**Rubber tracked robot chassis: product brief**

**Who it is for**
- Small equipment firms and farm workshops that order from our catalogue and bolt on their own sprayer, mower, tray or arm.
- They need a powered carrier for soft, rutted or stony ground where wheels bog down.

**Volume**
- 200 a year.

**Load and size**
- Payload: 300 kg.
- Own mass: 280 kg.
- At most 1,700 mm long, 1,150 mm wide and 500 mm high without an attachment.
- At least 170 mm of ground clearance between the tracks.
- Average ground pressure, fully loaded: 25 kPa at most.
- Takes a flat-based attachment 600 mm wide and 1,000 mm long.

**Driving**
- 3.6 km/h on level ground, and turns on the spot.
- Climbs a 30-degree slope fully loaded.
- 48 V system with 2,400 W of rated drive power.
- 3.5 hours of mixed work, with pauses, on one charge.
- Steered by radio from up to 400 m, or over CAN by the buyer's own controller.

**Safety**
- Stays put on a 30-degree slope, fully loaded, with the power off.
- Stops within 1 m from full speed down that slope.
- An emergency stop and a battery switch that can be reached with any attachment fitted.
- Buyers can add a second emergency stop on their attachment.
- A dead machine can be towed.
- Any battery that gives off gas is ventilated to IEC 62485-2.

**Environment and care**
- Works outdoors in rain, mud and dust.
- Track tension is set in the field with hand tools.
- Wheels, drives and batteries can be changed in an ordinary workshop.

# The design

**What stands on the ground**

I add up the groups early, because the machine's own mass is part of every load. Frame 77 kg, battery 52, tracks 44, drives 36, sprockets 14, road wheels 31, idlers 22, bogies and carrier rollers 13, covers and electrics 16: about 305 kg. That is over the 280 asked, so I calculate with 605 kg loaded, or 5,935 N.

Track contact comes first. With a 180 mm belt and 900 mm on the ground, the pressure is 5,935 / (2 × 0.9 × 0.18) = 18 kPa. A contact of 600 mm would give 27 kPa, over the limit. One of 1,200 mm would add 300 mm to a machine that is already about 1,508 mm long, and break the length limit. It would also turn worse. With a friction of 0.7, a turn on the spot takes 0.7 × 5,935 × 0.9 / (4 × 0.83) = 1,130 N per track, and that grows with length. I keep 900.

Each track runs on four road wheels of 146 mm. If all four were fixed, a stone under the middle could put a whole side, about 3 kN, on one wheel. I fix only the end wheels and hang the middle two on a rocking bogie, pivoted 166 mm above the ground. It swings 14.8 degrees each way until a wheel pin meets the frame's arch, and lifts a wheel by about 40 mm. Springs would give more travel, but at walking pace I accept a hard ride for fewer moving pieces.

**From 1,800 rpm to walking pace**

A ten-tooth sprocket on a 70 mm pitch moves the track 700 mm a turn, so 1 m/s needs 86 rpm. A 1,200 W motor at 1,800 rpm gives 6.4 N m. Through a 20:1 planetary reducer at about 90 % that is 115 N m rated, and 230 at peak. The 30-degree climb takes 5,935 × 0.5 = 2,970 N, plus about 510 N of rolling resistance, a tenth of the force on the ground. On a pitch radius of 111 mm that is 194 N m per sprocket. A ratio of 10 would peak at 115 N m and fail; a ratio of 30 would reach only 2.5 km/h. So it is 20, in a reducer rated at 300 N m, because the brakes can load it with 278.

Reducer and motor lie in line with the sprocket, between the tracks. A chain drive would allow a narrower machine, but it would run in the mud. The two drives leave 48 mm between their ends, which fixes the track centres at 830 mm. The sprocket axis sits 292 mm up, so the 168 mm reducer clears the ground by 208. On the road wheels' axis it would clear by 31.

The belt's pull would bend a shaft held only by the reducer, so a UCF205 flange bearing carries its outer end. It floats on loose screws until the shaft has centred it, and is then tightened from outside.

**The frame between the belts**

Each side frame is a channel of two 8 mm S235 plates with top strips, 150 mm wide, so it hides inside the 180 mm belt. Two 50 × 50 × 3 tubes join the sides. At 200 machines a year, laser-cut plate, sawn tube and turned rounds suit the work. The plates are notched for the tubes, which locates them for welding. The axle bosses are set on a gauge, welded, and reamed in line afterwards, so weld pull does not reach the wheel's end play.

The load bolts to four M10 posts that rise to Z 345. That clears the battery cover (334) and the control box lid (331). Posts above the 429 mm track tops would take wider beds, but raise the load by more than 84 mm on a slope. Each post's spigot passes through both walls of its tube, so a sideways pull is taken as a couple between the two walls, 47 mm apart.

Two 10 mm towing eyes, 400 mm apart, are welded to the front tube and take a rigid bar on 20 mm pins. Straps round the tube would do on the flat, but downhill they can't hold back a machine with its brakes free. With the whole 2,970 + 510 = 3,480 N of a 30-degree slope on one eye, the tube sees 3,480 × 140 × 540 / 680 / 8,200 = 47 MPa, and its S235 yields at 235.

**Keeping the belt on**

The track has two rows of guide horns. Road wheels straddle them and the idler runs between them. One hub with two sealed 6204 bearings serves both, ten to a machine. Each wheel is two 5 mm discs in turned rims; standing loaded, the flat treads press the rubber with 742 / (2 × 18) = 21 N/mm.

At peak torque a run pulls 230 / 0.111 = 2,070 N, but the brakes can grip with 278 N m, or 2,500 N. When they stop a machine that runs ahead, both runs at the idler can carry that, so I size the idler for 5,000 N. The fork's 10 mm back then sees 2,500 N × 47 mm / 833 mm³ = 141 MPa, and its S355 yields at 355. Its fork has a 50 mm square stem in a greased guide, pushed by an M20 screw. It moves 45 mm back to fit the track and 35 forward, which takes up 2 % of the belt's length. At full take-up 86 mm of stem is still in the guide. With 1 mm of play there, the idler can lean 3 to 4 mm off line. Two small carrier rollers hold up the top run.

**Standing still without power**

Braking through the motors stops when the supply does, so each motor has a spring-applied brake of 12.5 N m. Through the reducer that is 250 N m at the sprocket. The slope asks 165 at 605 kg, or 158 at the target mass. Brakes of 10 N m would give 200, but worn or damp linings need more in hand: 1.5 × 165 / 20 = 12.4 N m at each motor. Friction in the reducer adds to the grip, up to 250 / 0.9 = 278 N m. A lever on each motor frees its brake for towing, once the machine is chocked, and latches; a switch on it keeps the driver off meanwhile. The levers are reached over the switch panel, so a bed that reaches over the drives is packed up by 70 mm, which leaves 71 mm for a gloved hand. The 35 mm that clear the reducers would leave 36.

The stop loop runs through the button and a socket for a second button on the attachment. It feeds the contactor, the driver's enable input and the brake supply, so a stop, a blown main fuse or a flat battery all set the brakes. A suppressor diode lets the coils release in about 0.04 s. Meanwhile the loaded machine speeds up to 1.2 m/s down the slope. The brakes could then hold back 4,500 N, but with a friction of 0.7 the ground takes only 0.7 × 5,935 × 0.87 = 3,600 N. Less the slope's 2,970 N, that stops the machine in about 0.75 m in all, without counting rolling resistance.

**Battery, box and leads**

Four sealed 12 V, 45 Ah blocks lie on their sides between the tubes. Upright, at 175 mm, they would reach Z 374, above the load's plane. Lithium cells would save some 30 kg. I stay with lead-acid because a workshop can buy and fit standard blocks, and because no battery electronics can disconnect while the drives charge downhill. A folded cover with downward louvres ventilates them.

The control box sits on the rear tube. A rectangular duct runs from it between the motors to a switch box at the tail, where button, isolator, sockets and antenna face aft, below the plane of the load. Battery leads are 16 mm², motor leads 6 mm². All leads to battery and drives leave by keyed plugs, and none crosses a moving joint.

An attachment that hangs down behind the tail would hide the button and the isolator, so a kit goes with it. A second button, with a socket for one more, plugs into the stop socket. The isolator moves to a sealed box on leads 2 m longer, which leave by a gland in its old hole. Both are bolted outside the attachment, which must leave 80 mm free behind the panel. At 100 A the longer leads lose 4 × 0.0178 / 16 × 100 = 0.45 V, under 1 % of the 48.

**Building and servicing it**

Weld and paint the frame; pin in bogies and wheels; add carrier rollers, forks, sprockets, reducers and motors. Draw the idlers back, lever the tracks on and tension them. The control box is wired on the bench and goes on next, then the battery. The main fuse and the battery plugs come last. Wheels come out on circlipped pins. The control box must come off before a motor does.

**Against the brief**

The release waits for the buyer's answers on own mass and climbs, and for the open work named below. The model that follows has the lead-acid blocks, and leaves out the kit for attachments that hang down behind the tail.

- Payload: met by calculation for a load centred between the posts. Each takes 75 kg, and 736 N × 175 mm / 5,690 mm³ gives 23 MPa in the tubes at the posts' holes, against 235 at yield.
- Own mass: missed, about 305 kg against 280. Lithium cells would give 305 − 30 = 275, to be weighed again with a resistor for the drives' charge when their electronics disconnect; does the buyer want them, or accept 305?
- Size: met. At most 1,543 mm long with the take-up used, 1,027 wide, 429 high. The wheel pins stand 8.5 mm outside the belts and meet a gatepost first.
- Clearance: met, 191 mm at the lowest screw tips. Only the ends of the axle pins are lower, within 9 mm of the belts.
- Ground pressure: met, 18 kPa.
- Attachment: met. There is 650 mm between the tracks, and a 1,000 mm bed centred on the posts ends 69 mm ahead of the reducers; a wider bed must be packed up above the tracks, and one that reaches over the drives by 70 mm.
- Speed, 48 V and 2,400 W: met by calculation, 1,800 / 20 = 90 rpm against 86. Turning on the spot needs about 160 N m, so it uses peak torque.
- 30-degree climb: to be tested, and only in short bursts. Rated torque holds about 14 degrees continuously. The buyer must say how long the climbs last, and the motors' heating be worked out for that before release.
- Holding on the slope: met by calculation for the brakes, 250 N m against 165, so worn or damp linings can lose a third of their grip. The ground must grip with tan 30° = 0.58, where I count on 0.7. How high a load may stand before it tips the machine is still to be worked out.
- Stopping within 1 m: to be tested, as it hangs on the ground's grip.
- Running time: to be tested. With 80 % of 2,160 Wh, 3.5 hours allows about 490 W on average, less than steady full speed takes. Lead-acid drained that fast gives less than its rated capacity, so the work's mean power must be worked out first, and a larger battery fitted if this one falls short, with its mass counted again.
- Radio reach: to be tested. A tall load can shadow the antenna from ahead.
- Stop and battery switch within reach: met at the tail for anything carried on the posts. For an attachment that hangs down behind the tail it isn't shown until the kit is drawn.
- Second stop, CAN: met.
- Towing: met by calculation, with a rigid bar on the two eyes. An attachment that hangs down behind the tail must come off first, to reach the brake levers.
- Ventilation: met, 17 cm² each way where 12 is asked.
- Rain, mud and dust: sealing to be tested.
- Field tensioning: met, with a 13 mm spanner and a hex key. Workshop service: met.
- Volume: suits these processes; not costed.

The weakest pieces are the 6 mm bogie plates. With all of a side's thrust on one wheel in a skid turn I estimate 340 MPa, too close to the yield of S355, and skid turns repeat. Before release the plates must be made thicker or tied together between pivot and wheels, and their fatigue worked out; then that case is tested first.

design.py (build123d, millimetres) builds the pieces and their assembly, and ends with product, the parts list, where each made piece names the folder of its shop programs. Part 1 of 3:

FILE: design.py
"""Rubber tracked robot chassis: 280 kg, 300 kg payload, two 48 V 1200 W drives."""

import math

from build123d import *


# ---------------------------------------------------------------- layout: x rearward from the bogie pivot, z up
WIDTH, HEIGHT, CLEARANCE = 1027, 429, 192
GAUGE = 830
TRACK_T = 42                                  # lug tip to the path of the wheels
WHEEL_D, WHEEL_X, BOGIE_X, PIVOT_Z = 146, 450, 150, 166
WHEEL_Z = TRACK_T + WHEEL_D / 2
IDLER_X, IDLER_D = -638, 208                  # where a new track is just taut
IDLER_Z = HEIGHT - TRACK_T - IDLER_D / 2
SPROCKET_X, ROOT_D = 587, 190
SPROCKET_Z = HEIGHT - TRACK_T - ROOT_D / 2
ROLLER_X, ROLLER_D = 136, 104
ROLLER_Z = HEIGHT - TRACK_T - ROLLER_D / 2

# ---------------------------------------------------------------- frame
FRAME_W, PLATE_T = 150, 8
EDGE_BREAK = 0.3                              # cut edges that a hand meets are chamfered so, or tumbled; plates and tubes are drawn square
STRIP_T = {"Front strip": 5, "Middle strip": 8, "Rear strip": 5}  # the middle one bears the tensioner
INSIDE = FRAME_W / 2 - PLATE_T                # track centre to a side plate's inner face
TUBE, TUBE_WALL, TUBE_R = 50, 3, 3
TUBE_X = (-418, 285)
TUBE_L = GAUGE + FRAME_W
TOP = CLEARANCE + TUBE
NOSE_X, TAIL_X, SKIRT_Z, SKIRT_R = -494, 465, 87, 32
ARCH_Z, ARCH_TOP, ARCH_FOOT, ARCH_R = 165, 247, 318, 15
LOBE_Z, LOBE_TOP, LOBE_FOOT = 143, 72, 37
OUTER_EAR = (78, 348)                         # radius, x of its foot
INNER_EAR = (88, 334)
PAYLOAD_Y, PAYLOAD_HOLE, PAYLOAD_BOLT, PAYLOAD_TAP = 240, 20, 10, 20  # M10 bushes welded through the cross tubes
PAYLOAD_D, LOAD_Z = 30, 345                   # they rise as posts, so that a flat load clears battery and control box
PAYLOAD_SPIGOT = PAYLOAD_HOLE - 0.2
PAYLOAD_KG, PAYLOAD_POSTS = 300, [(x, s * PAYLOAD_Y) for x in TUBE_X for s in (-1, 1)]
BEARER, BEARER_WALL, BEARER_L, BEARER_Y, BEARER_PITCH, BEARER_HOLE = 40, 3, 180, 125, 120, 5.5  # angles under the control box
TOW_W, TOW_OUT, TOW_HOLE, TOW_T, TOW_Y = TUBE - 2 * TUBE_R, 32, 22, 10, 200  # towing eyes on the front tube, for a rigid bar with 20 mm pins
STRIPS = {"Front strip": (NOSE_X, TUBE_X[0] - TUBE / 2), "Middle strip": (TUBE_X[0] + TUBE / 2, TUBE_X[1] - TUBE / 2), "Rear strip": (TUBE_X[1] + TUBE / 2, TAIL_X)}

# ---------------------------------------------------------------- wheels, on bearings 6204
BORE, RACE, BEARING_W = 20, 47, 14
SEAT_D, PIN_D = RACE - 0.02, BORE - 0.04
HUB_L, HUB_D, HUB_WAIST, HUB_BORE = 108, 56, 59, 40
DISH_GAP, DISH_HOLE = 62, HUB_D + 0.2
WEB_T, CONE_T = 5, 3                          # a road wheel's discs take the horns' side thrust; the idler's dishes are covers
TREAD_W, TREAD_R, TREAD_BORE = 23, 2.5, 136   # a rim's edges are rounded to spare the rubber
WEB_SEAT, WEB_PLAY = 138, 0.3                 # the disc lies in a step of the rim
SPACER_D, SPACER_BORE, END_PLAY, LEAD_IN = 28, 21, 0.4, 0.8
COLLAR_D, COLLAR_W = HUB_BORE - 2, 6          # it keeps the bearing spacer in line for the pin
BOSS_HOLE, BOSS_OUT = SPACER_D + 0.3, 1
WELD_PREPS = {"Short spacer": 1.5}            # a bogie's boss lies flush, and its weld fills this chamfer
PIN_OUT, PIN_CHAMFER = (WIDTH - TUBE_L) / 2, 2
CLIP_GROOVE, CLIP_SLOT, CLIP_T = 19, 1.3, 1.2  # circlip DIN 471 20 x 1.2
BOGIE_T, BOGIE_W, BOGIE_END_R, BOGIE_TOP_R = 6, 124, 20, 23  # its circlips pass 3.4 inside the side plates, and can float 1 toward them
SLEEVE_D, SLEEVE_END = 34, 30
BUSH_D, BUSH_L, BUSH_FLANGE, BUSH_LIP = 24, 20, 28, 2
BUSH_BORE = BORE + 0.05                       # E7 as sold; it is pressed in on a mandrel, which sizes it to H7
BOGIE_SWING = math.degrees(math.atan2(PIVOT_Z - WHEEL_Z, BOGIE_X) - math.asin((PIVOT_Z - ARCH_Z + PIN_D / 2) / math.hypot(BOGIE_X, PIVOT_Z - WHEEL_Z)))
PINS = {"Long pin": FRAME_W, "Bogie pin": BOGIE_W}  # the width that each one spans
# Bosses, from the track's centre to their inner and outer faces. They slide in the plates onto a gauge, and are welded and reamed last
BOSSES = {"Long spacer": (HUB_L / 2 + END_PLAY, FRAME_W / 2 + BOSS_OUT), "Short spacer": (HUB_L / 2 + END_PLAY, BOGIE_W / 2),
          "Pivot spacer": (BOGIE_W / 2 + BUSH_LIP + END_PLAY, FRAME_W / 2 + BOSS_OUT)}
CLIP_Y = {"Long pin": BOSSES["Long spacer"][1] + END_PLAY, "Bogie pin": BOSSES["Short spacer"][1] + END_PLAY}  # track centre to a circlip's inner face

# ---------------------------------------------------------------- idler and tensioner
DISC_T, DISC_BORE, DISC_WINDOW, DISC_WINDOW_R = 20, HUB_WAIST + 0.2, 24, 53
CONE_D, CONE_LAND, CONE_RIM = 144, 38, 8
FORK_T, FORK_H, FORK_EYE, FORK_L = 10, 50, 28, 120
AXLE_SCREW, AXLE_TAP, FORK_HOLE, FORK_SINK = 10, 22, 11, 22.4  # countersunk screws ISO 10642
STEM, STEM_WALL, STEM_L = 50, 4, 241
STEM_LEAD_IN = 2                              # it eases the stem into the guide, and takes the plug's weld
STEM_X = IDLER_X + FORK_L
GUIDE_X, GUIDE_L, GUIDE_T = -398, 138, 5
SLIDE_PLAY = 1                                # the stem's tolerance of 0.5 and its coat leave 0.2 to 1.5
GUIDE_IN = STEM + SLIDE_PLAY                  # the guide's plates are welded round a square gauge of this size, and stay bare and greased inside
RISER_T = IDLER_Z - STEM / 2 - TOP            # a bright flat bar, on which the stem slides
GREASE_X, GREASE_D = (-359, -296), 8
STOP_X, STOP_D, STOP_HOLE = GREASE_X[0], 12, 13.5  # the stop screw comes up from under the strip
SLACKEN, TAKE_UP, SLOT_W, SET_SCREW = 45, 35, 13, 8  # the take-up is 64 of the track's length, or 2%
PLUG_D, PLUG_BOSS, PLUG_IN, PLUG_OUT, PLUG_BORE = 41.5, 48, 12, 18, 16
SCREW_D, SCREW_L, SCREW_THREAD = 20, 268, 210
JOURNAL_D, JOURNAL_L, NECK_D, NECK_W = PLUG_BORE - 1, 20, 10, 9  # the journal floats, so that the screw takes thrust only
KEEPER, KEEPER_L, KEEPER_GAP, SLUG_D, SLUG_L = 8, 16, 0.7, 6.5, 3
HEX_AF, HEX_D, HEX_L, SCREW_LEAD_IN = 13, 14.8, 14, 1.8  # for a spanner
SCREW_X = STEM_X + STEM_L + PLUG_OUT
POST_X, POST_L, POST_W, POST_H, POST_WALL, POST_HOLE, POST_SCREW_Z, POST_VENT = -129, 50, 40, 65, 4, 22, 273, 8
NUT_L, NUT_W, NUT_H = 40, 30, 62
BAR_CHAMFER = 3                               # nut and roller holder clear the inside corners of their posts
NUT_X = POST_X + (POST_L - NUT_L) / 2 - POST_WALL

# ---------------------------------------------------------------- carrier rollers
STAND_L, STAND_W, STAND_WALL, SADDLE_D = 60, 30, 4, 32
HOLDER_L, HOLDER_T, HOLDER_ABOVE, HOLDER_R = 50, 20, 25, 8
STAND_X = ROLLER_X + (STAND_L - HOLDER_L) / 2 - STAND_WALL  # the holder lies against the post's front wall
HOLDER_SCREW, HOLDER_TAP, HOLDER_HOLE, HOLDER_SINK = 6, 14, 6.6, 13.5  # countersunk screw ISO 10642
AXLE_D, ROLLER_IN, ROLLER_W, ROLLER_LIP, ROLLER_BORE = 25, 48, 24, 4, 41
RING_GROOVE, RING_SLOT, RING_T = 49.5, 1.85, 1.75  # circlip DIN 472 47 x 1.75
CAP_D, CAP_T, CAP_BOSS, CAP_BOSS_L, CAP_HOLE, CAP_BOLT, CAP_TAP = 50, 3, 26, 7, 13, 12, 22
ROLLER_SEAT = ROLLER_IN + ROLLER_LIP          # track centre to a roller bearing's inner face

# ---------------------------------------------------------------- track, 180 x 70 x 47; depths count outward from the wheels' path
TRACK_W, PITCH, LINKS, TEETH = 180, 70, 47, 10
PATH_Y, EDGE_IN, CARCASS, CROWN, CROWN_Y = 72, 7, 24, 38, (20, 52)
CHANNEL_W, CHANNEL_DEEP, GROOVE_W, GROOVE_DEEP = 21, 22, 10, 5
WINDOW_L, WINDOW_W = 30, 16
LUG_Y, LUG_TOP, LUG_FOOT = (15, 77), 25, 46
HORN_H, HORN_FOOT, HORN_TIP = 29, (29, 11, 30), (19, 17, 25)  # length along the track, inner and outer y
BAR_L = (14, 19)                              # the core's bar where the sprocket bears on it, and at its root
FIRST_LINK = 103                              # from the top of the idler

# ---------------------------------------------------------------- drive
SPROCKET_T, TOOTH_H, GAP_ROOT, GAP_FLANK, TOOTH_R = 20, 20, 22, 30, 4
DRIVE_HUB_D, DRIVE_HUB_L, DRIVE_FLANGE, DRIVE_FLANGE_T, DRIVE_PCD, DRIVE_BOLTS = 58, 52, 110, 10, 84, 5
SPROCKET_HOLE, LIGHT_D, LIGHT_PCD = 11, 30, 134
SHAFT_D, SHAFT_END, SHAFT_OUT, KEY_W, KEY_H, KEY_L, KEY_SEAT, KEYWAY = 35, 25, 14, 10, 8, 45, 5, 3.3  # key DIN 6885
FLANGE_PITCH, FLANGE_SIDE, FLANGE_T, FLANGE_L, SHAFT_HOLE = 70, 95, 13, 36, 27  # flange bearing UCF205
DOUBLER_SIDE, DOUBLER_T, FLANGE_BOLT, FLANGE_HOLE = 100, 4, 8, 9  # welded inside the outer ear, it takes the screws' heads
FLANGE_SINK = 14                              # the ear's four holes are opened up to sink the heads
REDUCER_D, REDUCER_L, SPIGOT_D, REDUCER_PCD, REDUCER_BOLTS, BOLT_SINK = 168, 118, 120, 150, 6, 16
MOTOR_D, MOTOR_L, MOTOR_FLANGE_T, MOTOR_PILOT, MOTOR_PCD, MOTOR_SHAFT, MOTOR_SHAFT_L = 130, 170, 12, 110, 145, 22, 30
ENCODER_D, ENCODER_L, OUTLET_L = 100, 28, 14
STAGES = (4, 5)

DECK_X, DECK_W, DECK_T, DRAIN_D, DECK_Z = STRIPS["Middle strip"], 500, 3, 12, 199  # DECK_Z is its upper face
BLOCK_L, BLOCK_W, BLOCK_H, PACK_X, AISLE = 225, 175, 120, -107, 16  # 12 V 45 Ah blocks on their sides, terminals outward
BLOCK_X, BLOCK_Y, BLOCK_Z = (PACK_X - BLOCK_L / 2, PACK_X + BLOCK_L / 2), (AISLE + BLOCK_W) / 2, DECK_Z + BLOCK_H / 2
POLE_X, POLE_Z, POLE_D, POLE_H, POLE_TAP = 85, 253, 16, 6, 10
POLE_Y = BLOCK_Y + BLOCK_W / 2 + POLE_H
LUG_T, LUG_L, LUG_D, BOOT_WALL = 2, 22, 8, 2
LEAD_Y, LEAD_Z, LEAD_DIP = POLE_Y + LUG_D / 2, 220, 60  # the pack's two leads dip to where they leave the cover
FUSE_X, FUSE_PITCH, FUSE_T, FUSE_BODY = 183, 30, 1, (14, 12, 8)  # MIDI fuse, ISO 8820-5
BASE_L, BASE_W, BASE_H = 76, 26, LEAD_Z - DECK_Z - FUSE_T - LUG_D / 2  # the room in its sealed holder, and the height of that room's floor
CASE_WALL, CASE_H, CASE_LID_T, CASE_TAP, EAR_T = 6, 28, 5, 10, 4
CASE_SCREWS, BASE_EARS = [(0, s * 23) for s in (-1, 1)], [(s * 30, s * 25) for s in (-1, 1)]
CASE_SEAL_W, CASE_SEAL_T, CASE_SEAL_SEAT, TONGUE_W, TONGUE_GRIP = 4, 2, 1.5, 16, 0.6
PAD_L, PAD_H, PAD_T, PAD_GAP = 120, 40, 6, 4
CHOCK_X, CHOCK_H, CHOCK_FLARE, CHOCK_LEAN = BLOCK_L + PAD_GAP, 45, 16, 20  # from the middle of the pack; the flare squeezes the pad as its block is lowered
CLAMP_T, CLAMP_W, CLAMP_LIP, CLAMP_HOLE = 4, 50, 70, 6.6
PILLAR_D, PILLAR_SPIGOT, PILLAR_L, PILLAR_TAP = AISLE - 1, 10, BLOCK_H + PAD_GAP, 15
SHEET_T, TRAY_EAR, TRAY_GAP, PANEL_PLAY = 1.5, 8, 0.2, 0.3
COVER_L, COVER_W, COVER_H, COVER_FOOT, COVER_HOLE, COVER_NOTCH = 484, 424, 135, 22, 6, 16  # it comes down outside the chocks, 3 clear of their flares
# Four louvres high and four low, 17 cm2 each way; IEC 62485-2 asks 12 for 24 cells of 45 Ah. Their places are along the pack, and down from the roof.
LOUVRE_L, LOUVRE_W, LOUVRE_H, LOUVRE_X, LOUVRE_Z = 100, 12, 7, (-100, 100), (21, 106)
COVER_SCREWS = [(PACK_X + x, s * (COVER_W + COVER_FOOT + 4) / 2) for x in (-200, 0, 200) for s in (-1, 1)]
BASE_SCREWS = [(FUSE_X + x, LEAD_Y + y) for x, y in BASE_EARS]

BOX_X, BOX_L, BOX_W, BOX_H, BOX_RIM, RIM_T = 325, 330, 300, 83, 16, 2
BEARER_X = TUBE_X[1] + (TUBE + BEARER_L) / 2
FLOOR_Z, RIM_Z = TOP + SHEET_T, TOP + BOX_H + RIM_T
GASKET_T, LIMITER_L, LIMITER_D, LID_T = 3, 2, 7, 2  # spacers in the foam limit its squeeze to a third
SCREW_IN = 9                                  # from a wall to the screws in its rim
# The switch box stands behind the motors on a tube that runs between them. It faces aft, short of the tracks' ends and under the load's plane.
DUCT_W, DUCT_H, DUCT_WALL, DUCT_WINDOW_H = 30, 80, 2, 66
SWITCH_X, SWITCH_Z = SPROCKET_X + MOTOR_D / 2 + 6, TOP + BOX_H - DUCT_H / 2  # the middle of its floor
SWITCH_L, SWITCH_W, SWITCH_H = 250, DUCT_H + 4 * SHEET_T, 32
DUCT_X = BOX_X + BOX_L / 2
PANEL_X = SWITCH_X + SWITCH_H + RIM_T + LIMITER_L + LID_T  # its outer face
# The box that each closes, and where its screws stand along and across
LIDS = {"Lid": (BOX_L, BOX_W, (-135, -45, 45, 135), (-125, -45, 45, 125)), "Switch panel": (SWITCH_L, SWITCH_W, (-100, 0, 100), (0,))}
DRIVER_X, DRIVER_L, DRIVER_W, DRIVER_H, FOOT_T = 211, 90, 180, 43, 3
DRIVER_PITCH, DRIVER_POSTS = (70, 196), (190, 42)
PHASE_Y, PHASE_Z, FEEDBACK_Z, COMMAND_Y, TERMINAL_OUT = 75, 275, 262, -20, 4
POST_D, POST_Z, TAB = 12, FLOOR_Z + 55, (14, 10, 30)  # the face of every heavy terminal on the floor; a battery socket's tab: wide, high, hole from the wall
CONTACTOR, CONTACTOR_D, CONTACTOR_H, CONTACTOR_POSTS = (297, 42), 40, 46, 22
CONTACTOR_STUDS = [(CONTACTOR[0] + s * 28, CONTACTOR[1]) for s in (-1, 1)]
FUSES, FUSES_SIZE, FUSE_WAY = (347, 84), (36, 36, 22), 12
FUSES_STUDS = [(FUSES[0] + s * 26, FUSES[1]) for s in (-1, 1)]
BOARD, BOARD_L, BOARD_W, BOARD_T, STANDOFF_L = (323, -32), 110, 80, 1.6, 8
BOARD_PITCH = (101, 71)
BOARD_PLUGS = {"supply": (29, 33), "stop": (48, 22), "coil": (-26, 33), "receiver": (22, -33), "driver": (-48, COMMAND_Y - BOARD[1]), "CAN": (48, -19),
               "outside stop": (48, 8), "left brake": (1, 33), "right brake": (12, 33), "lamp": (48, -5)}
RECEIVER, RECEIVER_H = (355, -92), 14
# Keyed sockets in both side walls, for angled plugs: x, z, thread, and how far the lead leaves from the wall and behind the socket
SOCKETS = {"Battery": (DRIVER_POSTS[0], POST_Z - TAB[1] / 2, 20, 30, 32), "Motor": (315, PHASE_Z, 25, 38, 45), "Signal": (440, FEEDBACK_Z, 16, 24, 25)}
LEADS = {"Battery": LUG_D, "Motor": 12, "Signal": 6}
SOCKET_IN, SOCKET_COLLAR, SOCKET_OUT, SOCKET_DEEP = 14, 3, 13, 8
PANEL = {"Stop button": (66, 0, 22, 18), "Isolator": (0, 0, 50, 30), "Charge socket": (106, -18, 20, 16), "Stop socket": (-60, -20, 16, 14),
         "CAN socket": (-60, 20, 16, 14), "Status lamp": (106, 22, 8, 14), "Antenna": (-102, 0, 6, 10)}  # across, up, thread, depth
ISOLATOR_POSTS, ISOLATOR_TAB, SEAL_W, SEAL_T, SEAL_SEAT = 28, 20, 4, 1.5, 1.2  # its two insulated tabs reach into the tube
SEAL_FLANGE = SEAL_W + 1                      # how far a flange stands out from its thread
PITCHES = {6: 1.0, 8: 1.25, 10: 1.5, 12: 1.75, 20: 2.5}  # ISO metric coarse threads
CORE_HOLES = {6: 5.0, 8: 6.8, 10: 8.5, 12: 10.2, 20: 17.5}
CLINCH = {4: (5.4, 7.9, 2), 5: (6.4, 8.7, 2)}  # shank, body, height
STUD_NUT_AF, STUD_NUT_FLANGE, STUD_NUT_H = 7, 10, 6  # self-locking, with a flange that spans the bearers' holes


# ================================================================ helpers
def ring(diameter, count, start=0.0):
    """Points on a bolt circle."""
    turns = [math.radians(start + 360 * k / count) for k in range(count)]
    return [(diameter / 2 * math.cos(a), diameter / 2 * math.sin(a)) for a in turns]


def corners(length, width, x=0.0, y=0.0):
    return [(x + i * length / 2, y + j * width / 2) for i in (-1, 1) for j in (-1, 1)]


def outline(points):
    """A face inside corner points (x, y) or (x, y, radius)."""
    with BuildSketch(mode=Mode.PRIVATE) as face:
        with BuildLine():
            Polyline([p[:2] for p in points], close=True)
        make_face()
        for x, y, radius in (p for p in points if len(p) == 3):
            fillet(face.vertices().sort_by_distance((x, y, 0))[0], radius)
    return face.sketch if face.sketch.faces()[0].normal_at().Z > 0 else Sketch([-face.sketch.faces()[0]])


def half_section(points):
    """The face that a round piece is revolved from: points (radius, z) or (radius, z, corner radius)."""
    return Plane.XZ * outline(points)


def both_ends(points):
    """A profile given for z >= 0, followed by its mirror image."""
    return points + [(p[0], -p[1], *p[2:]) for p in reversed(points)]


def box_section(w, h, wall, radius=TUBE_R):
    with BuildSketch(mode=Mode.PRIVATE) as section:
        RectangleRounded(w, h, radius)
        Rectangle(w - 2 * wall, h - 2 * wall, mode=Mode.SUBTRACT)
    return section.sketch


def bar_section(w, h):
    """A bar with its four edges chamfered."""
    with BuildSketch(mode=Mode.PRIVATE) as section:
        Rectangle(w, h)
        chamfer(section.vertices(), BAR_CHAMFER)
    return section.sketch


def bent_strip(points, thickness, radius):
    """The section of a bent sheet: points lie on its mid-line, and radius is the inside one."""
    way = [(Vector(*b) - Vector(*a)).normalized() for a, b in zip(points, points[1:])]
    sides = []
    for hand in (1, -1):
        left = [Vector(-w.Y, w.X) * hand for w in way]
        side = [tuple(Vector(*points[0]) + left[0] * thickness / 2)[:2]]
        for p, a, b, w in zip(points[1:], left, left[1:], way[1:]):
            corner = Vector(*p) + (a + b) * (thickness / 2 / (1 + a.dot(b)))
            side.append((corner.X, corner.Y, radius if a.dot(w) > 0 else radius + thickness))
        sides.append(side + [tuple(Vector(*points[-1]) + left[-1] * thickness / 2)[:2]])
    return outline(sides[0] + sides[1][::-1])


def drill(at, along, diameter, depth, point=False):
    """Takes a hole out of the piece being built; point leaves the drill's cone at its end."""
    r = diameter / 2
    tip = depth + (r / math.tan(math.radians(59)) if point else 0)
    revolve(Plane(at, z_dir=along).location * half_section([(0, 0), (r, 0), (r, depth), (0, tip)]), Axis(at, along), mode=Mode.SUBTRACT)


def blind_thread(at, along, size, depth):
    """A blind thread, with three pitches of core hole under it."""
    drill(at, along, size, depth)
    drill(at, along, CORE_HOLES[size], depth + 3 * PITCHES[size], point=True)


def tangent(a, b):
    """Direction, clockwise from straight up, of the outward normal of the line that touches circles a and b (x, z, radius)."""
    dx, dz = b[0] - a[0], b[1] - a[1]
    return math.degrees(-math.atan2(dz, dx) + math.asin((a[2] - b[2]) / math.hypot(dx, dz))) % 360


def on_circle(circle, angle, grow=0.0):
    x, z, r = circle
    return x + (r + grow) * math.sin(math.radians(angle)), z + (r + grow) * math.cos(math.radians(angle))


# ================================================================ frame
def side_profile(ear):
    """A side plate seen from outside: notches for the cross tubes, the bogie's arch, and the ear round the sprocket."""
    radius, foot = ear
    head, heel = (SPROCKET_X, SPROCKET_Z, radius), (WHEEL_X + 28, SKIRT_Z + SKIRT_R, SKIRT_R)
    rise, fall = tangent((foot, TOP, 0), head), tangent(head, heel)
    arch = [(ARCH_FOOT, SKIRT_Z, ARCH_R), (ARCH_TOP, ARCH_Z, ARCH_R), (LOBE_TOP, ARCH_Z, ARCH_R), (LOBE_FOOT, LOBE_Z, ARCH_R)]
    with BuildSketch(mode=Mode.PRIVATE) as profile:
        add(outline([(NOSE_X, TOP), (NOSE_X, SKIRT_Z, SKIRT_R), *[(-x, z, r) for x, z, r in arch], *arch[::-1],
                     on_circle(heel, 180), on_circle(heel, fall), on_circle(head, fall), on_circle(head, rise), (foot, TOP)]))
        for x, z, r in (head, heel):
            with Locations((x, z)):
                Circle(r)
        with Locations([(x, TOP - TUBE / 2) for x in TUBE_X]):
            Rectangle(TUBE + 0.4, TUBE, mode=Mode.SUBTRACT)
    return profile.sketch


PIN_HOLES = [(-WHEEL_X, WHEEL_Z), (0, PIVOT_Z), (WHEEL_X, WHEEL_Z)]
FLANGE_HOLES = corners(FLANGE_PITCH, FLANGE_PITCH, SPROCKET_X, SPROCKET_Z)
REDUCER_HOLES = [(SPROCKET_X + x, SPROCKET_Z + z) for x, z in ring(REDUCER_PCD, REDUCER_BOLTS)]


def make_outer_plate():
    with BuildPart() as plate:
        extrude(side_profile(OUTER_EAR), PLATE_T / 2, both=True)
        with Locations(PIN_HOLES):
            Hole(BOSS_HOLE / 2)
        with Locations((SPROCKET_X, SPROCKET_Z)):
            Hole(SHAFT_HOLE / 2)
        with Locations(FLANGE_HOLES):
            Hole(FLANGE_SINK / 2)
    return plate.part


DOUBLER_HOLES = corners(FLANGE_PITCH, FLANGE_PITCH)


def make_doubler():
    with BuildPart() as doubler:
        with BuildSketch():
            RectangleRounded(DOUBLER_SIDE, DOUBLER_SIDE, 10)
        extrude(amount=DOUBLER_T)
        Hole(SHAFT_HOLE / 2)
        with Locations(DOUBLER_HOLES):
            Hole(FLANGE_HOLE / 2)
    return doubler.part


def make_inner_plate():
    with BuildPart() as plate:
        extrude(side_profile(INNER_EAR), PLATE_T / 2, both=True)
        with Locations(PIN_HOLES):
            Hole(BOSS_HOLE / 2)
        with Locations((SPROCKET_X, SPROCKET_Z)):  # the reducer's spigot
            Hole(SPIGOT_D / 2 + 0.2)
        with Locations(REDUCER_HOLES):
            Hole(8 / 2)
    return plate.part


def make_strip(name):
    start, end = STRIPS[name]
    with BuildPart() as strip:
        with BuildSketch():
            Rectangle(end - start, 2 * INSIDE)
        extrude(amount=STRIP_T[name])
        if name == "Middle strip":  # for the stop screw, and to drain the two posts
            with Locations([(x - (start + end) / 2, 0) for x in (STOP_X, NUT_X - NUT_L / 2 + 4, ROLLER_X + HOLDER_L / 2 - 4)]):
                Hole(STOP_HOLE / 2)
    return strip.part


def make_cross_tube():
    with BuildPart() as tube:
        extrude(Plane.XZ * box_section(TUBE, TUBE, TUBE_WALL), TUBE_L / 2, both=True)
        with Locations((0, -PAYLOAD_Y), (0, PAYLOAD_Y)):
            Hole(PAYLOAD_HOLE / 2)
    return tube.part


def make_payload_bush():
    r, spigot, top = PAYLOAD_D / 2, PAYLOAD_SPIGOT / 2, LOAD_Z - TOP
    with BuildPart() as bush:
        revolve(half_section([(0, -TUBE), (spigot - 1, -TUBE), (spigot, 1 - TUBE), (spigot, 0), (r, 0), (r, top - 1), (r - 1, top), (0, top)]), Axis.Z)
        blind_thread((0, 0, top), (0, 0, -1), PAYLOAD_BOLT, PAYLOAD_TAP)
    return bush.part


BEARER_HOLES = [(s * BEARER_PITCH / 2, BEARER / 2) for s in (-1, 1)]


def make_bearer():
    """Built as it lies on the saw; it is turned over under the box."""
    with BuildPart() as bearer:
        section = outline([(0, 0), (BEARER, 0), (BEARER, BEARER_WALL), (BEARER_WALL, BEARER_WALL), (BEARER_WALL, BEARER), (0, BEARER)])
        extrude(Plane.YZ * section, BEARER_L / 2, both=True)
        with Locations(BEARER_HOLES):
            Hole(BEARER_HOLE / 2)
    return bearer.part


def make_towing_eye():
    """Its foot, on y = 0, is welded to the front tube."""
    with BuildPart() as eye:
        extrude(arch(TOW_W, TOW_OUT), TOW_T / 2, both=True)
        with Locations((0, TOW_OUT)):
            Hole(TOW_HOLE / 2)
    return eye.part


def make_riser():
    with BuildPart() as riser:
        with BuildSketch():
            Rectangle(GUIDE_L, STEM, align=(Align.MIN, Align.CENTER))
        extrude(amount=RISER_T / 2, both=True)
        with Locations((STOP_X - GUIDE_X, 0)):
            Hole(STOP_D / 2)
    return riser.part


def make_guide_cheek():
    with BuildPart() as cheek:
        with BuildSketch():
            Rectangle(GUIDE_L, RISER_T + GUIDE_IN)
        extrude(amount=GUIDE_T)
    return cheek.part


def make_guide_cap():
    with BuildPart() as cap:
        with BuildSketch():
            Rectangle(GUIDE_L, GUIDE_IN + 2 * GUIDE_T, align=(Align.MIN, Align.CENTER))
        extrude(amount=GUIDE_T)
        with Locations([(x - GUIDE_X, 0) for x in GREASE_X]):
            Hole(GREASE_D / 2)
    return cap.part


def make_tension_post():
    with BuildPart() as post:
        extrude(box_section(POST_L, POST_W, POST_WALL), POST_H)
        drill((-POST_L / 2, 0, IDLER_Z - TOP), (1, 0, 0), POST_HOLE, POST_L)
        drill((0, -POST_W / 2, POST_SCREW_Z - TOP), (0, 1, 0), POST_VENT, POST_WALL)
    return post.part


def make_roller_post():
    with BuildPart() as post:
        extrude(box_section(STAND_L, STAND_W, STAND_WALL), ROLLER_Z - TOP)
        drill((0, -STAND_W / 2, ROLLER_Z - TOP), (0, 1, 0), SADDLE_D, STAND_W)  # saddles clear the axle's weld
        with Locations(Plane((-STAND_L / 2, 0, POST_SCREW_Z - TOP), z_dir=(-1, 0, 0))):
            CounterSinkHole(HOLDER_HOLE / 2, HOLDER_SINK / 2, STAND_WALL, counter_sink_angle=90)
    return post.part


# ================================================================ wheels and bogies
def make_wheel_hub():
    end, seat = HUB_L / 2, HUB_L / 2 - BEARING_W
    with BuildPart() as hub:
        outside = [(HUB_D / 2 - 1, end), (HUB_D / 2, end - 1), (HUB_D / 2, DISH_GAP / 2), (HUB_WAIST / 2, DISH_GAP / 2)]
        inside = [(HUB_BORE / 2, seat), (SEAT_D / 2, seat), (SEAT_D / 2, end - LEAD_IN), (SEAT_D / 2 + LEAD_IN, end)]
        revolve(half_section(both_ends(inside + outside)), Axis.Z)
    return hub.part


CONE_H = (DISH_GAP - DISC_T) / 2
IDLER_DISH = [(DISH_HOLE / 2, -CONE_T / 2), (CONE_LAND, -CONE_T / 2), ((CONE_D - CONE_T) / 2, CONE_H - CONE_RIM), ((CONE_D - CONE_T) / 2, CONE_H)]


def make_wheel_disc():
    with BuildPart() as disc:
        with BuildSketch():
            Circle((WEB_SEAT - WEB_PLAY) / 2)
        extrude(amount=WEB_T)
        Hole(DISH_HOLE / 2)
    return disc.part


def make_wheel_rim():
    """z = 0 is the face toward the horns."""
    r, seat, bore = WHEEL_D / 2, WEB_SEAT / 2, TREAD_BORE / 2
    with BuildPart() as rim:
        revolve(half_section([(seat + 0.5, 0), (r, 0, TREAD_R), (r, TREAD_W, TREAD_R), (bore + EDGE_BREAK, TREAD_W), (bore, TREAD_W - EDGE_BREAK),
                              (bore, WEB_T), (seat, WEB_T), (seat, 0.5)]), Axis.Z)
    return rim.part


def make_idler_dish():
    with BuildPart() as dish:
        revolve(Plane.XZ * bent_strip(IDLER_DISH, CONE_T, 2 * CONE_T), Axis.Z)
    return dish.part


DISC_WINDOWS = ring(2 * DISC_WINDOW_R, 8)      # under the dishes


def make_idler_disc():
    with BuildPart() as disc:
        r, z = IDLER_D / 2, DISC_T / 2
        revolve(half_section(both_ends([(DISC_BORE / 2, z), (r - 2, z), (r, z - 2)])), Axis.Z)
        with Locations(DISC_WINDOWS):
            Hole(DISC_WINDOW / 2)
    return disc.part


def make_bearing_spacer():
    r, end = SPACER_D / 2, HUB_L / 2 - BEARING_W
    with BuildPart() as spacer:
        revolve(half_section(both_ends([(SPACER_BORE / 2, end), (r - 0.5, end), (r, end - 0.5), (r, COLLAR_W / 2), (COLLAR_D / 2, COLLAR_W / 2)])), Axis.Z)
    return spacer.part


def make_idler_spacer():
    with BuildPart() as spacer:
        with BuildSketch():
            Circle(SPACER_D / 2)
            Circle(SPACER_BORE / 2, mode=Mode.SUBTRACT)
        extrude(amount=INSIDE - HUB_L / 2 - END_PLAY)
    return spacer.part


def make_boss(name):
    """Its outer face is z = 0; the chamfer leads the wheel in."""
    inner, outer = BOSSES[name]
    r, length = SPACER_D / 2, outer - inner
    with BuildPart() as boss:
        revolve(half_section([(BORE / 2, 0), (r, 0), (r, length - LEAD_IN), (r - LEAD_IN, length), (BORE / 2, length)]), Axis.Z)
        if name in WELD_PREPS:
            chamfer(boss.faces().sort_by(Axis.Z)[0].outer_wire().edges(), WELD_PREPS[name])
    return boss.part


def make_pin(name):
    groove, r = CLIP_Y[name], PIN_D / 2
    end = PINS[name] / 2 + PIN_OUT
    with BuildPart() as pin:
        revolve(half_section(both_ends([(0, end), (r - PIN_CHAMFER, end), (r, end - PIN_CHAMFER), (r, groove + CLIP_SLOT),
                                        (CLIP_GROOVE / 2, groove + CLIP_SLOT), (CLIP_GROOVE / 2, groove), (r, groove)])), Axis.Z)
    return pin.part


BOGIE_HOLES = [(x, WHEEL_Z - PIVOT_Z) for x in (-BOGIE_X, BOGIE_X)]


def make_bogie_plate():
    circles = [(*BOGIE_HOLES[0], BOGIE_END_R), (0, 0, BOGIE_TOP_R), (*BOGIE_HOLES[1], BOGIE_END_R)]
    with BuildPart() as plate:
        with BuildSketch():
            add(outline([on_circle(c, tangent(a, b)) for a, b in zip(circles, circles[1:] + circles[:1]) for c in (a, b)]))
            for x, z, r in circles:
                with Locations((x, z)):
                    Circle(r)
        extrude(amount=BOGIE_T / 2, both=True)
        Hole(SLEEVE_END / 2 + 0.15)
        with Locations(BOGIE_HOLES):
            Hole(BOSS_HOLE / 2)
    return plate.part


def make_bogie_sleeve():
    end, step = BOGIE_W / 2, BOGIE_W / 2 - BOGIE_T
    with BuildPart() as sleeve:
        revolve(half_section(both_ends([(BUSH_D / 2, end), (SLEEVE_END / 2 - 0.5, end), (SLEEVE_END / 2, end - 0.5), (SLEEVE_END / 2, step), (SLEEVE_D / 2, step)])), Axis.Z)
    return sleeve.part


# ================================================================ idler fork and tensioner
def make_fork_leg():
    with BuildPart() as leg:
        with BuildSketch():
            Circle(FORK_EYE)
            Rectangle(FORK_L, FORK_H, align=(Align.MIN, Align.CENTER))
        extrude(amount=FORK_T)
        with Locations((0, 0, FORK_T)):
            CounterSinkHole(FORK_HOLE / 2, FORK_SINK / 2, counter_sink_angle=90)
    return leg.part


def make_fork_back():
    with BuildPart() as back:
        with BuildSketch():
            Rectangle(FORK_H, 2 * INSIDE)
        extrude(amount=FORK_T)
    return back.part


STEM_SLOT = (STOP_X - STEM_X - SLACKEN + (SLOT_W - STOP_D) / 2, STOP_X - STEM_X + TAKE_UP - (SLOT_W - STOP_D) / 2)


def make_fork_stem():
    with BuildPart() as stem:
        extrude(Plane.YZ * box_section(STEM, STEM, STEM_WALL), STEM_L)
        chamfer(stem.faces().sort_by(Axis.X)[-1].outer_wire().edges(), STEM_LEAD_IN)
        with BuildSketch(Plane.XY.offset(-STEM / 2)):  # the stop screw's slot
            with Locations((sum(STEM_SLOT) / 2, 0)):
                SlotCenterToCenter(STEM_SLOT[1] - STEM_SLOT[0], SLOT_W)
        extrude(amount=STEM_WALL, mode=Mode.SUBTRACT)
    return stem.part


def make_stem_plug():
    with BuildPart() as plug:
        r, boss, bore = PLUG_D / 2, PLUG_BOSS / 2, PLUG_BORE / 2
        revolve(half_section([(bore, -PLUG_IN), (r - 1, -PLUG_IN), (r, 1 - PLUG_IN), (r, 0), (boss, 0), (boss, PLUG_OUT - 1), (boss - 1, PLUG_OUT),
                              (bore + 0.5, PLUG_OUT), (bore, PLUG_OUT - 0.5)]), Axis.Z)
        drill((boss, 0, PLUG_OUT / 2), (-1, 0, 0), KEEPER, boss)
    return plug.part


def make_tension_screw():
    r, j, neck, head, shoulder = SCREW_D / 2, JOURNAL_D / 2, -PLUG_OUT / 2, HEX_D / 2, SCREW_L - HEX_L
    with BuildPart() as screw:
        revolve(half_section([(0, -JOURNAL_L), (j - 1, -JOURNAL_L), (j, 1 - JOURNAL_L), (j, neck - NECK_W / 2), (NECK_D / 2, neck - NECK_W / 2), (NECK_D / 2, neck + NECK_W / 2),
                              (j, neck + NECK_W / 2), (j, 0), (r, 0), (r, shoulder - SCREW_LEAD_IN), (r - SCREW_LEAD_IN, shoulder),
                              (head, shoulder), (head, SCREW_L - 1), (head - 1, SCREW_L), (0, SCREW_L)]), Axis.Z)
        with BuildSketch(Plane.XY.offset(shoulder)):
            Circle(r)
            RegularPolygon(HEX_AF / 2, 6, major_radius=False, mode=Mode.SUBTRACT)
        extrude(amount=HEX_L, mode=Mode.SUBTRACT)
    return screw.part


def make_lock_slug():
    """It lies under the lock screw and spares the thread"""
    with BuildPart() as slug:
        with BuildSketch():
            Circle(SLUG_D / 2)
        extrude(amount=SLUG_L)
    return slug.part


def make_tension_nut():
    with BuildPart() as nut:
        extrude(bar_section(NUT_L, NUT_W), NUT_H)
        drill((-NUT_L / 2, 0, IDLER_Z - TOP), (1, 0, 0), SCREW_D, NUT_L)
        drill((0, 0, NUT_H), (0, 0, -1), SET_SCREW, NUT_H + TOP - IDLER_Z)
    return nut.part


def make_idler_axle():
    with BuildPart() as axle:
        r = PIN_D / 2
        revolve(half_section(both_ends([(0, INSIDE), (r - LEAD_IN, INSIDE), (r, INSIDE - LEAD_IN)])), Axis.Z)
        for way in (-1, 1):
            blind_thread((0, 0, -way * INSIDE), (0, 0, way), AXLE_SCREW, AXLE_TAP)
    return axle.part


# ================================================================ carrier rollers
def holder_blank():
    with BuildPart() as blank:
        x, foot = HOLDER_L / 2, TOP - ROLLER_Z
        extrude(outline([(-x, foot, 2), (x, foot, 2), (x, HOLDER_ABOVE, HOLDER_R), (-x, HOLDER_ABOVE, HOLDER_R)]), HOLDER_T / 2, both=True)
        Hole(AXLE_D / 2 + 0.15)
    return blank.part


def make_roller_holder():
    with BuildPart() as holder:
        add(holder_blank())
        extrude(Plane.XZ * bar_section(HOLDER_L, HOLDER_T), ROLLER_Z - TOP, both=True, mode=Mode.INTERSECT)
        blind_thread((-HOLDER_L / 2, POST_SCREW_Z - ROLLER_Z, 0), (1, 0, 0), HOLDER_SCREW, HOLDER_TAP)
    return holder.part


ROLLER_AXLE_END = ROLLER_SEAT + BEARING_W - 0.5


def make_roller_axle():
    r, end = PIN_D / 2, ROLLER_AXLE_END
    with BuildPart() as axle:
        revolve(half_section(both_ends([(0, end), (r - LEAD_IN, end), (r, end - LEAD_IN), (r, ROLLER_SEAT), (AXLE_D / 2, ROLLER_SEAT)])), Axis.Z)
        for way in (-1, 1):
            blind_thread((0, 0, -way * end), (0, 0, way), CAP_BOLT, CAP_TAP)
    return axle.part


def make_roller():
    r, seat, groove = ROLLER_D / 2, SEAT_D / 2, ROLLER_LIP + BEARING_W
    with BuildPart() as roller:
        revolve(half_section([(ROLLER_BORE / 2, 0), (r - 2, 0), (r, 2), (r, ROLLER_W - 2), (r - 2, ROLLER_W), (seat + 0.5, ROLLER_W), (seat, ROLLER_W - 0.5),
                              (seat, groove + RING_SLOT), (RING_GROOVE / 2, groove + RING_SLOT), (RING_GROOVE / 2, groove), (seat, groove),
                              (seat, ROLLER_LIP), (ROLLER_BORE / 2, ROLLER_LIP)]), Axis.Z)
    return roller.part


def make_roller_cap():
    r, top = CAP_D / 2, CAP_BOSS_L + CAP_T
    with BuildPart() as cap:
        revolve(half_section([(0, 0), (CAP_BOSS / 2, 0), (CAP_BOSS / 2, CAP_BOSS_L), (r, CAP_BOSS_L), (r, top - 1), (r - 1, top), (0, top)]), Axis.Z)
        Hole(CAP_HOLE / 2)
    return cap.part


# ================================================================ track
LOOP = [(IDLER_X, IDLER_Z, IDLER_D / 2), (SPROCKET_X, SPROCKET_Z, ROOT_D / 2), (WHEEL_X, WHEEL_Z, WHEEL_D / 2), (-WHEEL_X, WHEEL_Z, WHEEL_D / 2)]
RUNS = [0, *(tangent(a, b) for a, b in zip(LOOP[1:], LOOP[2:] + LOOP[:1])), 360]  # the way each straight run faces
CORD_DEPTH = PITCH * TEETH / math.tau - ROOT_D / 2  # the cords lie on the sprocket's pitch circle


def track_spans():
    """Straights and arcs, clockwise from the top of the idler: (length along the cords, start, end), each end a (circle, angle)."""
    spans = []
    for a, b, angle, onward in zip(LOOP, LOOP[1:] + LOOP[:1], RUNS, RUNS[1:]):
        spans.append((math.dist(on_circle(a, angle), on_circle(b, angle)), (a, angle), (b, angle)))
        spans.append((math.radians(onward - angle) * (b[2] + CORD_DEPTH), (b, angle), (b, onward)))
    return spans


LOOP_L = sum(length for length, _, _ in track_spans())  # PITCH x LINKS, less half a millimetre for sag


def on_track(distance):
    """The place so far along the track: on the wheels' path, X along it, Z outward."""
    distance %= LOOP_L
    for length, (a, start), (b, end) in track_spans():
        if distance <= length:
            part = distance / length
            angle = start + (end - start) * part
            x, z = on_circle([p + (q - p) * part for p, q in zip(a, b)], angle)
            return Location((x, 0, z), (0, angle, 0))
        distance -= length


def link_places(shift=0.0):
    return [on_track(FIRST_LINK + (k + shift) * LOOP_L / LINKS) for k in range(LINKS)]


def tapered(*levels):
    """A lug, horn or bar through levels (depth, length along the track, y0, y1)."""
    return Solid.make_loft([Wire.make_polygon([(-length / 2, y0, z), (length / 2, y0, z), (length / 2, y1, z), (-length / 2, y1, z)]) for z, length, y0, y1 in levels], ruled=True)


def make_track():
    """Bought whole, with a forged core in every link and steel cords on the pitch line."""
    edge, channel = TRACK_W / 2, CHANNEL_W / 2
    half = [(channel, CHANNEL_DEEP), (channel, 0), (PATH_Y, 0), (edge, EDGE_IN), (edge, CARCASS), (CROWN_Y[1], CARCASS),
            (CROWN_Y[0], CROWN), (GROOVE_W / 2 + 1, CROWN), (GROOVE_W / 2 - 1, CROWN - GROOVE_DEEP)]
    link = [tapered((0, BAR_L[0], -channel - 2, channel + 2), (CHANNEL_DEEP + 2, BAR_L[1], -channel - 2, channel + 2))]
    for s in (-1, 1):
        link.append(tapered((CARCASS - 4, LUG_FOOT, s * (LUG_Y[0] - 1), s * (edge - 0.5)), (TRACK_T, LUG_TOP, s * LUG_Y[0], s * LUG_Y[1])))
        link.append(tapered((-HORN_H, HORN_TIP[0], s * HORN_TIP[1], s * HORN_TIP[2]), (2, HORN_FOOT[0], s * HORN_FOOT[1], s * HORN_FOOT[2])))
    window = tapered((CHANNEL_DEEP - 3, WINDOW_L, -WINDOW_W / 2, WINDOW_W / 2), (TRACK_T, WINDOW_L + 8, -WINDOW_W / 2, WINDOW_W / 2))
    with BuildPart() as track:
        with BuildLine(Plane.XZ) as path:
            for _, (a, start), (b, end) in track_spans():
                if a is b:
                    ThreePointArc(on_circle(a, start), on_circle(a, (start + end) / 2), on_circle(a, end))
                else:
                    Line(on_circle(a, start), on_circle(b, end))
        sweep(on_track(0) * Plane.YZ.location * outline(half + [(-y, t) for y, t in reversed(half)]), path.line)
        add([place * window for place in link_places(0.5)], mode=Mode.SUBTRACT, clean=False)
        blocks = [place * solid for place in link_places() for solid in link]
        add([block.split(Plane.XY) if block.bounding_box().min.Z < -0.01 else block for block in blocks], clean=False)  # the floor presses a lug flat
    return track.part


# ================================================================ drive
def make_sprocket():
    root, tip = ROOT_D / 2, ROOT_D / 2 + TOOTH_H
    flank = GAP_ROOT / 2 + (TOOTH_H + 5) * math.tan(math.radians(GAP_FLANK))
    with BuildPart() as sprocket:
        with BuildSketch() as plate:
            Circle(tip)
            with PolarLocations(0, TEETH):
                add(outline([(root, -GAP_ROOT / 2, 5), (tip + 5, -flank), (tip + 5, flank), (root, GAP_ROOT / 2, 5)]), mode=Mode.SUBTRACT)
            fillet([v for v in plate.vertices() if math.hypot(v.X, v.Y) > tip - 0.1], TOOTH_R)
        extrude(amount=SPROCKET_T / 2, both=True)
        Hole(DRIVE_HUB_D / 2 + 0.3)
        with Locations(ring(DRIVE_PCD, DRIVE_BOLTS, 180)):
            Hole(SPROCKET_HOLE / 2)
        with Locations(ring(LIGHT_PCD, DRIVE_BOLTS)):
            Hole(LIGHT_D / 2)
    return sprocket.part


HUB_SCREW_Z, HUB_LEAD_IN = -18, 1.5


def make_sprocket_hub():
    bore, r, end, face = SHAFT_D / 2, DRIVE_HUB_D / 2, DRIVE_HUB_L / 2, SPROCKET_T / 2
    with BuildPart() as hub:
        revolve(half_section([(bore, 0.5 - end), (bore + 0.5, -end), (r - 1, -end), (r, 1 - end), (r, face), (DRIVE_FLANGE / 2, face), (DRIVE_FLANGE / 2, face + DRIVE_FLANGE_T),
                              (r, face + DRIVE_FLANGE_T), (r, end - 1), (r - 1, end), (bore + HUB_LEAD_IN, end), (bore, end - HUB_LEAD_IN)]), Axis.Z)
        Box(bore + KEYWAY, KEY_W, DRIVE_HUB_L, align=(Align.MIN, Align.CENTER, Align.CENTER), mode=Mode.SUBTRACT)
        with Locations(ring(DRIVE_PCD, DRIVE_BOLTS, 180)):
            Hole(10 / 2)
        drill((r, 0, HUB_SCREW_Z), (-1, 0, 0), SET_SCREW, r)
    return hub.part


def key_face(width, length, radius, z):
    """A parallel key's outline, on a shaft along Z, at that radius toward +X."""
    with BuildSketch(Plane.YZ.offset(radius), mode=Mode.PRIVATE) as face:
        with Locations((0, z)):
            SlotOverall(length, width, rotation=90)
    return face.sketch


def make_key():
    with BuildPart() as key:
        extrude(key_face(KEY_W, KEY_L, SHAFT_D / 2 - KEY_SEAT, 0), KEY_H)
    return key.part


def revolved(points):
    with BuildPart() as piece:
        revolve(half_section(points), Axis.Z)
    return piece.part


def sleeve(bore, outside, start, end):
    return revolved([(bore / 2, start), (outside / 2, start), (outside / 2, end), (bore / 2, end)])


# The reducer and the motor are bought; z = 0 is the mounting face and the shaft points to -z. Their teeth are left off
RING_GEAR_R, GEAR_Z, SHAFT_NECK = 60, (48, 56, 78, 84, 100), 40
MOTOR_BEARING, MOTOR_BEARING_Z = (25, 47, 12), (4, 116)  # ball bearings 6005
STACK_Z, WINDING_Z = (36, 96), (20, 112)
BRAKE_D, BRAKE_Z, BRAKE_DISC_D, BRAKE_DISC_Z, BRAKE_GAP = 104, (MOTOR_BEARING_Z[1] + MOTOR_BEARING[2], 164), 88, (132, 138), 0.2  # drawn released
# The brake's hand release fits either side of the motor, and a plug shuts the other
RELEASE_Z, RELEASE_D, RELEASE_PAD, RELEASE_TURN = sum(BRAKE_DISC_Z) / 2, 10, 30, 90
RELEASE_OUT, RELEASE_IN = MOTOR_D / 2 + 4, BRAKE_DISC_D / 2 + 3  # from the motor's axis to the pad, and to the end of the cam
LEVER_L, LEVER_W, LEVER_T, PEG_D, PEG_R, PEG_L = 55, 16, 6, 4, 10, 3
MOTOR_HOLES = ring(MOTOR_PCD, 4, 45)
OUTLETS = (34, MOTOR_L + ENCODER_L / 2)       # power and feedback leads, along the motor

def make_reducer_housing():
    r, seams = REDUCER_D / 2, [p for z in (GEAR_Z[0], GEAR_Z[4]) for p in ((REDUCER_D / 2, z - 0.6), (REDUCER_D / 2 - 0.6, z), (REDUCER_D / 2, z + 0.6))]
    with BuildPart() as housing:
        revolve(half_section([(31, -7), (SPIGOT_D / 2 - 1, -7), (SPIGOT_D / 2, -6), (SPIGOT_D / 2, 0), (r - 1, 0), (r, 1), *seams, (r, REDUCER_L - 1), (r - 1, REDUCER_L),
                              (MOTOR_PILOT / 2, REDUCER_L), (MOTOR_PILOT / 2, REDUCER_L - 5), (17.55, REDUCER_L - 5), (17.55, GEAR_Z[4]), (RING_GEAR_R, GEAR_Z[4]), (RING_GEAR_R, GEAR_Z[0]),
                              (40, GEAR_Z[0]), (40, 28), (36, 28), (36, 22), (40, 22), (40, 4), (31, 4)]), Axis.Z)
        with Locations([(x, y, REDUCER_L) for x, y in ring(REDUCER_PCD, REDUCER_BOLTS)]):
            CounterBoreHole(9 / 2, 14 / 2, BOLT_SINK)
        with Locations([(x, y, REDUCER_L) for x, y in MOTOR_HOLES]):
            Hole(8 / 2, 16)
    return housing.part


def make_reducer_seal():
    """Radial shaft seal 40 x 62 x 8."""
    r = SHAFT_NECK / 2
    return revolved([(31, -6), (31, 2), (28.5, 2), (28.5, -4), (r + 2.5, -4), (r + 1.3, 1.5), (r - 0.6, 1.5), (r - 0.6, -1), (r + 1, -6)])


def planets(ratio, start, end):
    """Adds three planets to the carrier being built."""
    sun = RING_GEAR_R / (ratio - 1)
    with BuildSketch(Plane.XY.offset(start), mode=Mode.PRIVATE) as wheels:
        with PolarLocations((RING_GEAR_R + sun) / 2, 3):
            Circle((RING_GEAR_R - sun) / 2 - 0.2)
    extrude(wheels.sketch, end - start)


def make_reducer_output():
    middle = -FRAME_W / 2
    tip, outer, inner = -FRAME_W - SHAFT_OUT, middle - DRIVE_HUB_L / 2, middle + DRIVE_HUB_L / 2
    end, seat, neck = SHAFT_END / 2 - 0.01, SHAFT_D / 2 - 0.01, SHAFT_NECK / 2
    with BuildPart() as output:
        revolve(half_section([(0, tip), (end - 1.5, tip), (end, tip + 1.5), (end, outer), (seat - 1, outer), (seat, outer + 1), (seat, inner), (neck, inner), (neck, 46), (26, 46),
                              (26, GEAR_Z[0] + 0.5),
                              (50, GEAR_Z[0] + 0.5), (50, GEAR_Z[1]), (6, GEAR_Z[1]), (6, 40), (0, 40)]), Axis.Z)
        planets(STAGES[1], GEAR_Z[1], GEAR_Z[2] - 1)
        extrude(key_face(KEY_W, KEY_L, SHAFT_D / 2 - KEY_SEAT, middle), KEY_H, mode=Mode.SUBTRACT)
    return output.part


def make_reducer_carrier():
    sun = RING_GEAR_R / (STAGES[1] - 1) - 0.2
    with BuildPart() as carrier:
        revolve(half_section([(0, 41), (5.97, 41), (5.97, GEAR_Z[1] + 0.1), (sun, GEAR_Z[1] + 0.1), (sun, GEAR_Z[2]), (50, GEAR_Z[2]), (50, GEAR_Z[3]), (0, GEAR_Z[3])]), Axis.Z)
        planets(STAGES[0], GEAR_Z[3], GEAR_Z[4] - 1)
    return carrier.part


def make_reducer_sun():
    sun, start, floor = RING_GEAR_R / (STAGES[0] - 1) - 0.2, GEAR_Z[3] + 0.1, REDUCER_L - MOTOR_SHAFT_L - 1
    with BuildPart() as gear:
        revolve(half_section([(0, start), (sun, start), (sun, GEAR_Z[4] - 0.1), (17.5, GEAR_Z[4] - 0.1), (17.5, REDUCER_L - 6), (MOTOR_SHAFT / 2, REDUCER_L - 6), (MOTOR_SHAFT / 2, floor),
                              (0, floor)]), Axis.Z)
        with Locations((0, 0, floor)):
            Box(MOTOR_SHAFT / 2 + 2.8, 6, MOTOR_SHAFT_L, align=(Align.MIN, Align.CENTER, Align.MIN), mode=Mode.SUBTRACT)
    return gear.part


def release_pad(way):
    """The face that the hand release turns on; X points along the motor to its flange."""
    return Plane((0, way * RELEASE_OUT, RELEASE_Z), x_dir=(0, 0, -1), z_dir=(0, way, 0))


def make_motor_housing():
    r, cap, end = MOTOR_D / 2, ENCODER_D / 2, MOTOR_L + ENCODER_L
    seat, width, (front, back) = MOTOR_BEARING[1] / 2, MOTOR_BEARING[2], MOTOR_BEARING_Z
    with BuildPart() as housing:
        with BuildSketch():
            Rectangle(MOTOR_D + 1, MOTOR_D + 1)
            Circle(REDUCER_D / 2 - 2, mode=Mode.INTERSECT)
        extrude(amount=MOTOR_FLANGE_T)
        revolve(half_section([(0, -4), (MOTOR_PILOT / 2 - 0.02, -4), (MOTOR_PILOT / 2 - 0.02, 1), (r, 1), (r, MOTOR_L, 4), (cap, MOTOR_L), (cap, end, 4), (0, end)]), Axis.Z)
        for z, start, size in zip(OUTLETS, (r, cap), (22, 16)):
            with Locations(Plane.ZY.offset(start - 3).location * Pos(z, 0)):
                Cylinder(size / 2, OUTLET_L + 3, align=(Align.CENTER, Align.CENTER, Align.MIN))
        for way in (-1, 1):
            with Locations(release_pad(way)):
                Cylinder(RELEASE_PAD / 2, 8, align=(Align.CENTER, Align.CENTER, Align.MAX))
                Hole(RELEASE_D / 2, 12)
            with BuildSketch(release_pad(way)):  # the lever's peg runs in this groove
                SlotArc(Edge.make_circle(PEG_R, start_angle=min(0, -way * RELEASE_TURN), end_angle=max(0, -way * RELEASE_TURN)), PEG_D)
            extrude(amount=-PEG_L, mode=Mode.SUBTRACT)
        revolve(half_section([(0, -4), (13, -4), (13, front), (seat, front), (seat, front + width), (r - 6, front + width), (r - 6, back), (seat, back), (seat, back + width),
                              (r - 6, back + width), (r - 6, MOTOR_L - 4), (13, MOTOR_L - 4), (13, MOTOR_L + 2), (cap - 3, MOTOR_L + 2), (cap - 3, end - 3), (0, end - 3)]), Axis.Z, mode=Mode.SUBTRACT)
        with Locations(MOTOR_HOLES):
            Hole(9 / 2)
    return housing.part


def make_motor_stator():
    r, (start, end), (front, back) = MOTOR_D / 2 - 6, STACK_Z, WINDING_Z
    with BuildPart() as stator:
        revolve(half_section([(36, start), (39, start), (39, front, 5), (54, front, 5), (54, start), (r, start), (r, end), (54, end), (54, back, 5), (39, back, 5), (39, end), (36, end)]), Axis.Z)
    return stator.part


def make_motor_rotor():
    r, journal, (start, end) = MOTOR_SHAFT / 2 - 0.01, MOTOR_BEARING[0] / 2, STACK_Z
    front, back = MOTOR_BEARING_Z[0] + MOTOR_BEARING[2] + 0.1, MOTOR_BEARING_Z[1] - 0.1
    with BuildPart() as rotor:
        revolve(half_section([(0, -MOTOR_SHAFT_L), (r - 1, -MOTOR_SHAFT_L), (r, 1 - MOTOR_SHAFT_L), (r, -4), (journal, -4), (journal, front), (16, front), (16, start), (35.3, start),
                              (35.3, end), (16, end),
                              (16, back), (journal, back), (journal, MOTOR_L), (5, MOTOR_L), (5, MOTOR_L + 18), (0, MOTOR_L + 18)]), Axis.Z)
        extrude(key_face(6, 22, r - 3.5, -17), 6)
    return rotor.part


def make_brake_magnet():
    """Back plate, armature, springs and coil of the holding brake as one"""
    r, pocket, (start, end) = BRAKE_D / 2, BRAKE_DISC_D / 2 + 2, BRAKE_Z
    near, far = BRAKE_DISC_Z[0] - BRAKE_GAP, BRAKE_DISC_Z[1] + BRAKE_GAP
    with BuildPart() as magnet:
        revolve(half_section([(20, start), (r, start), (r, end, 2), (20, end), (20, far), (pocket, far), (pocket, near), (20, near)]), Axis.Z)
        drill((0, -r, RELEASE_Z), (0, 1, 0), RELEASE_D + 0.2, BRAKE_D)
    return magnet.part


def make_brake_lever():
    """A quarter turn of its cam lifts the armature off the disc; it stops past centre, where the brake's springs keep it. z = 0 lies on the pad."""
    with BuildPart() as lever:
        with BuildSketch(Plane.XY.offset(0.2)):
            with Locations((LEVER_L / 2, 0)):
                SlotCenterToCenter(LEVER_L, LEVER_W)
        extrude(amount=LEVER_T)
        fillet(lever.faces().sort_by(Axis.Z)[-1].edges(), 2)
        with Locations((0, 0, 1)):
            Cylinder(RELEASE_D / 2 - 0.03, RELEASE_OUT - RELEASE_IN + 1, align=(Align.CENTER, Align.CENTER, Align.MAX))
        with Locations((PEG_R, 0, 0.5)):
            Cylinder(PEG_D / 2 - 0.02, PEG_L, align=(Align.CENTER, Align.CENTER, Align.MAX))
        with Locations((RELEASE_D / 2, 0, BRAKE_D / 2 - RELEASE_OUT + 1)):
            Box(4, RELEASE_D, RELEASE_D, align=(Align.CENTER, Align.CENTER, Align.MAX), mode=Mode.SUBTRACT)
    return lever.part
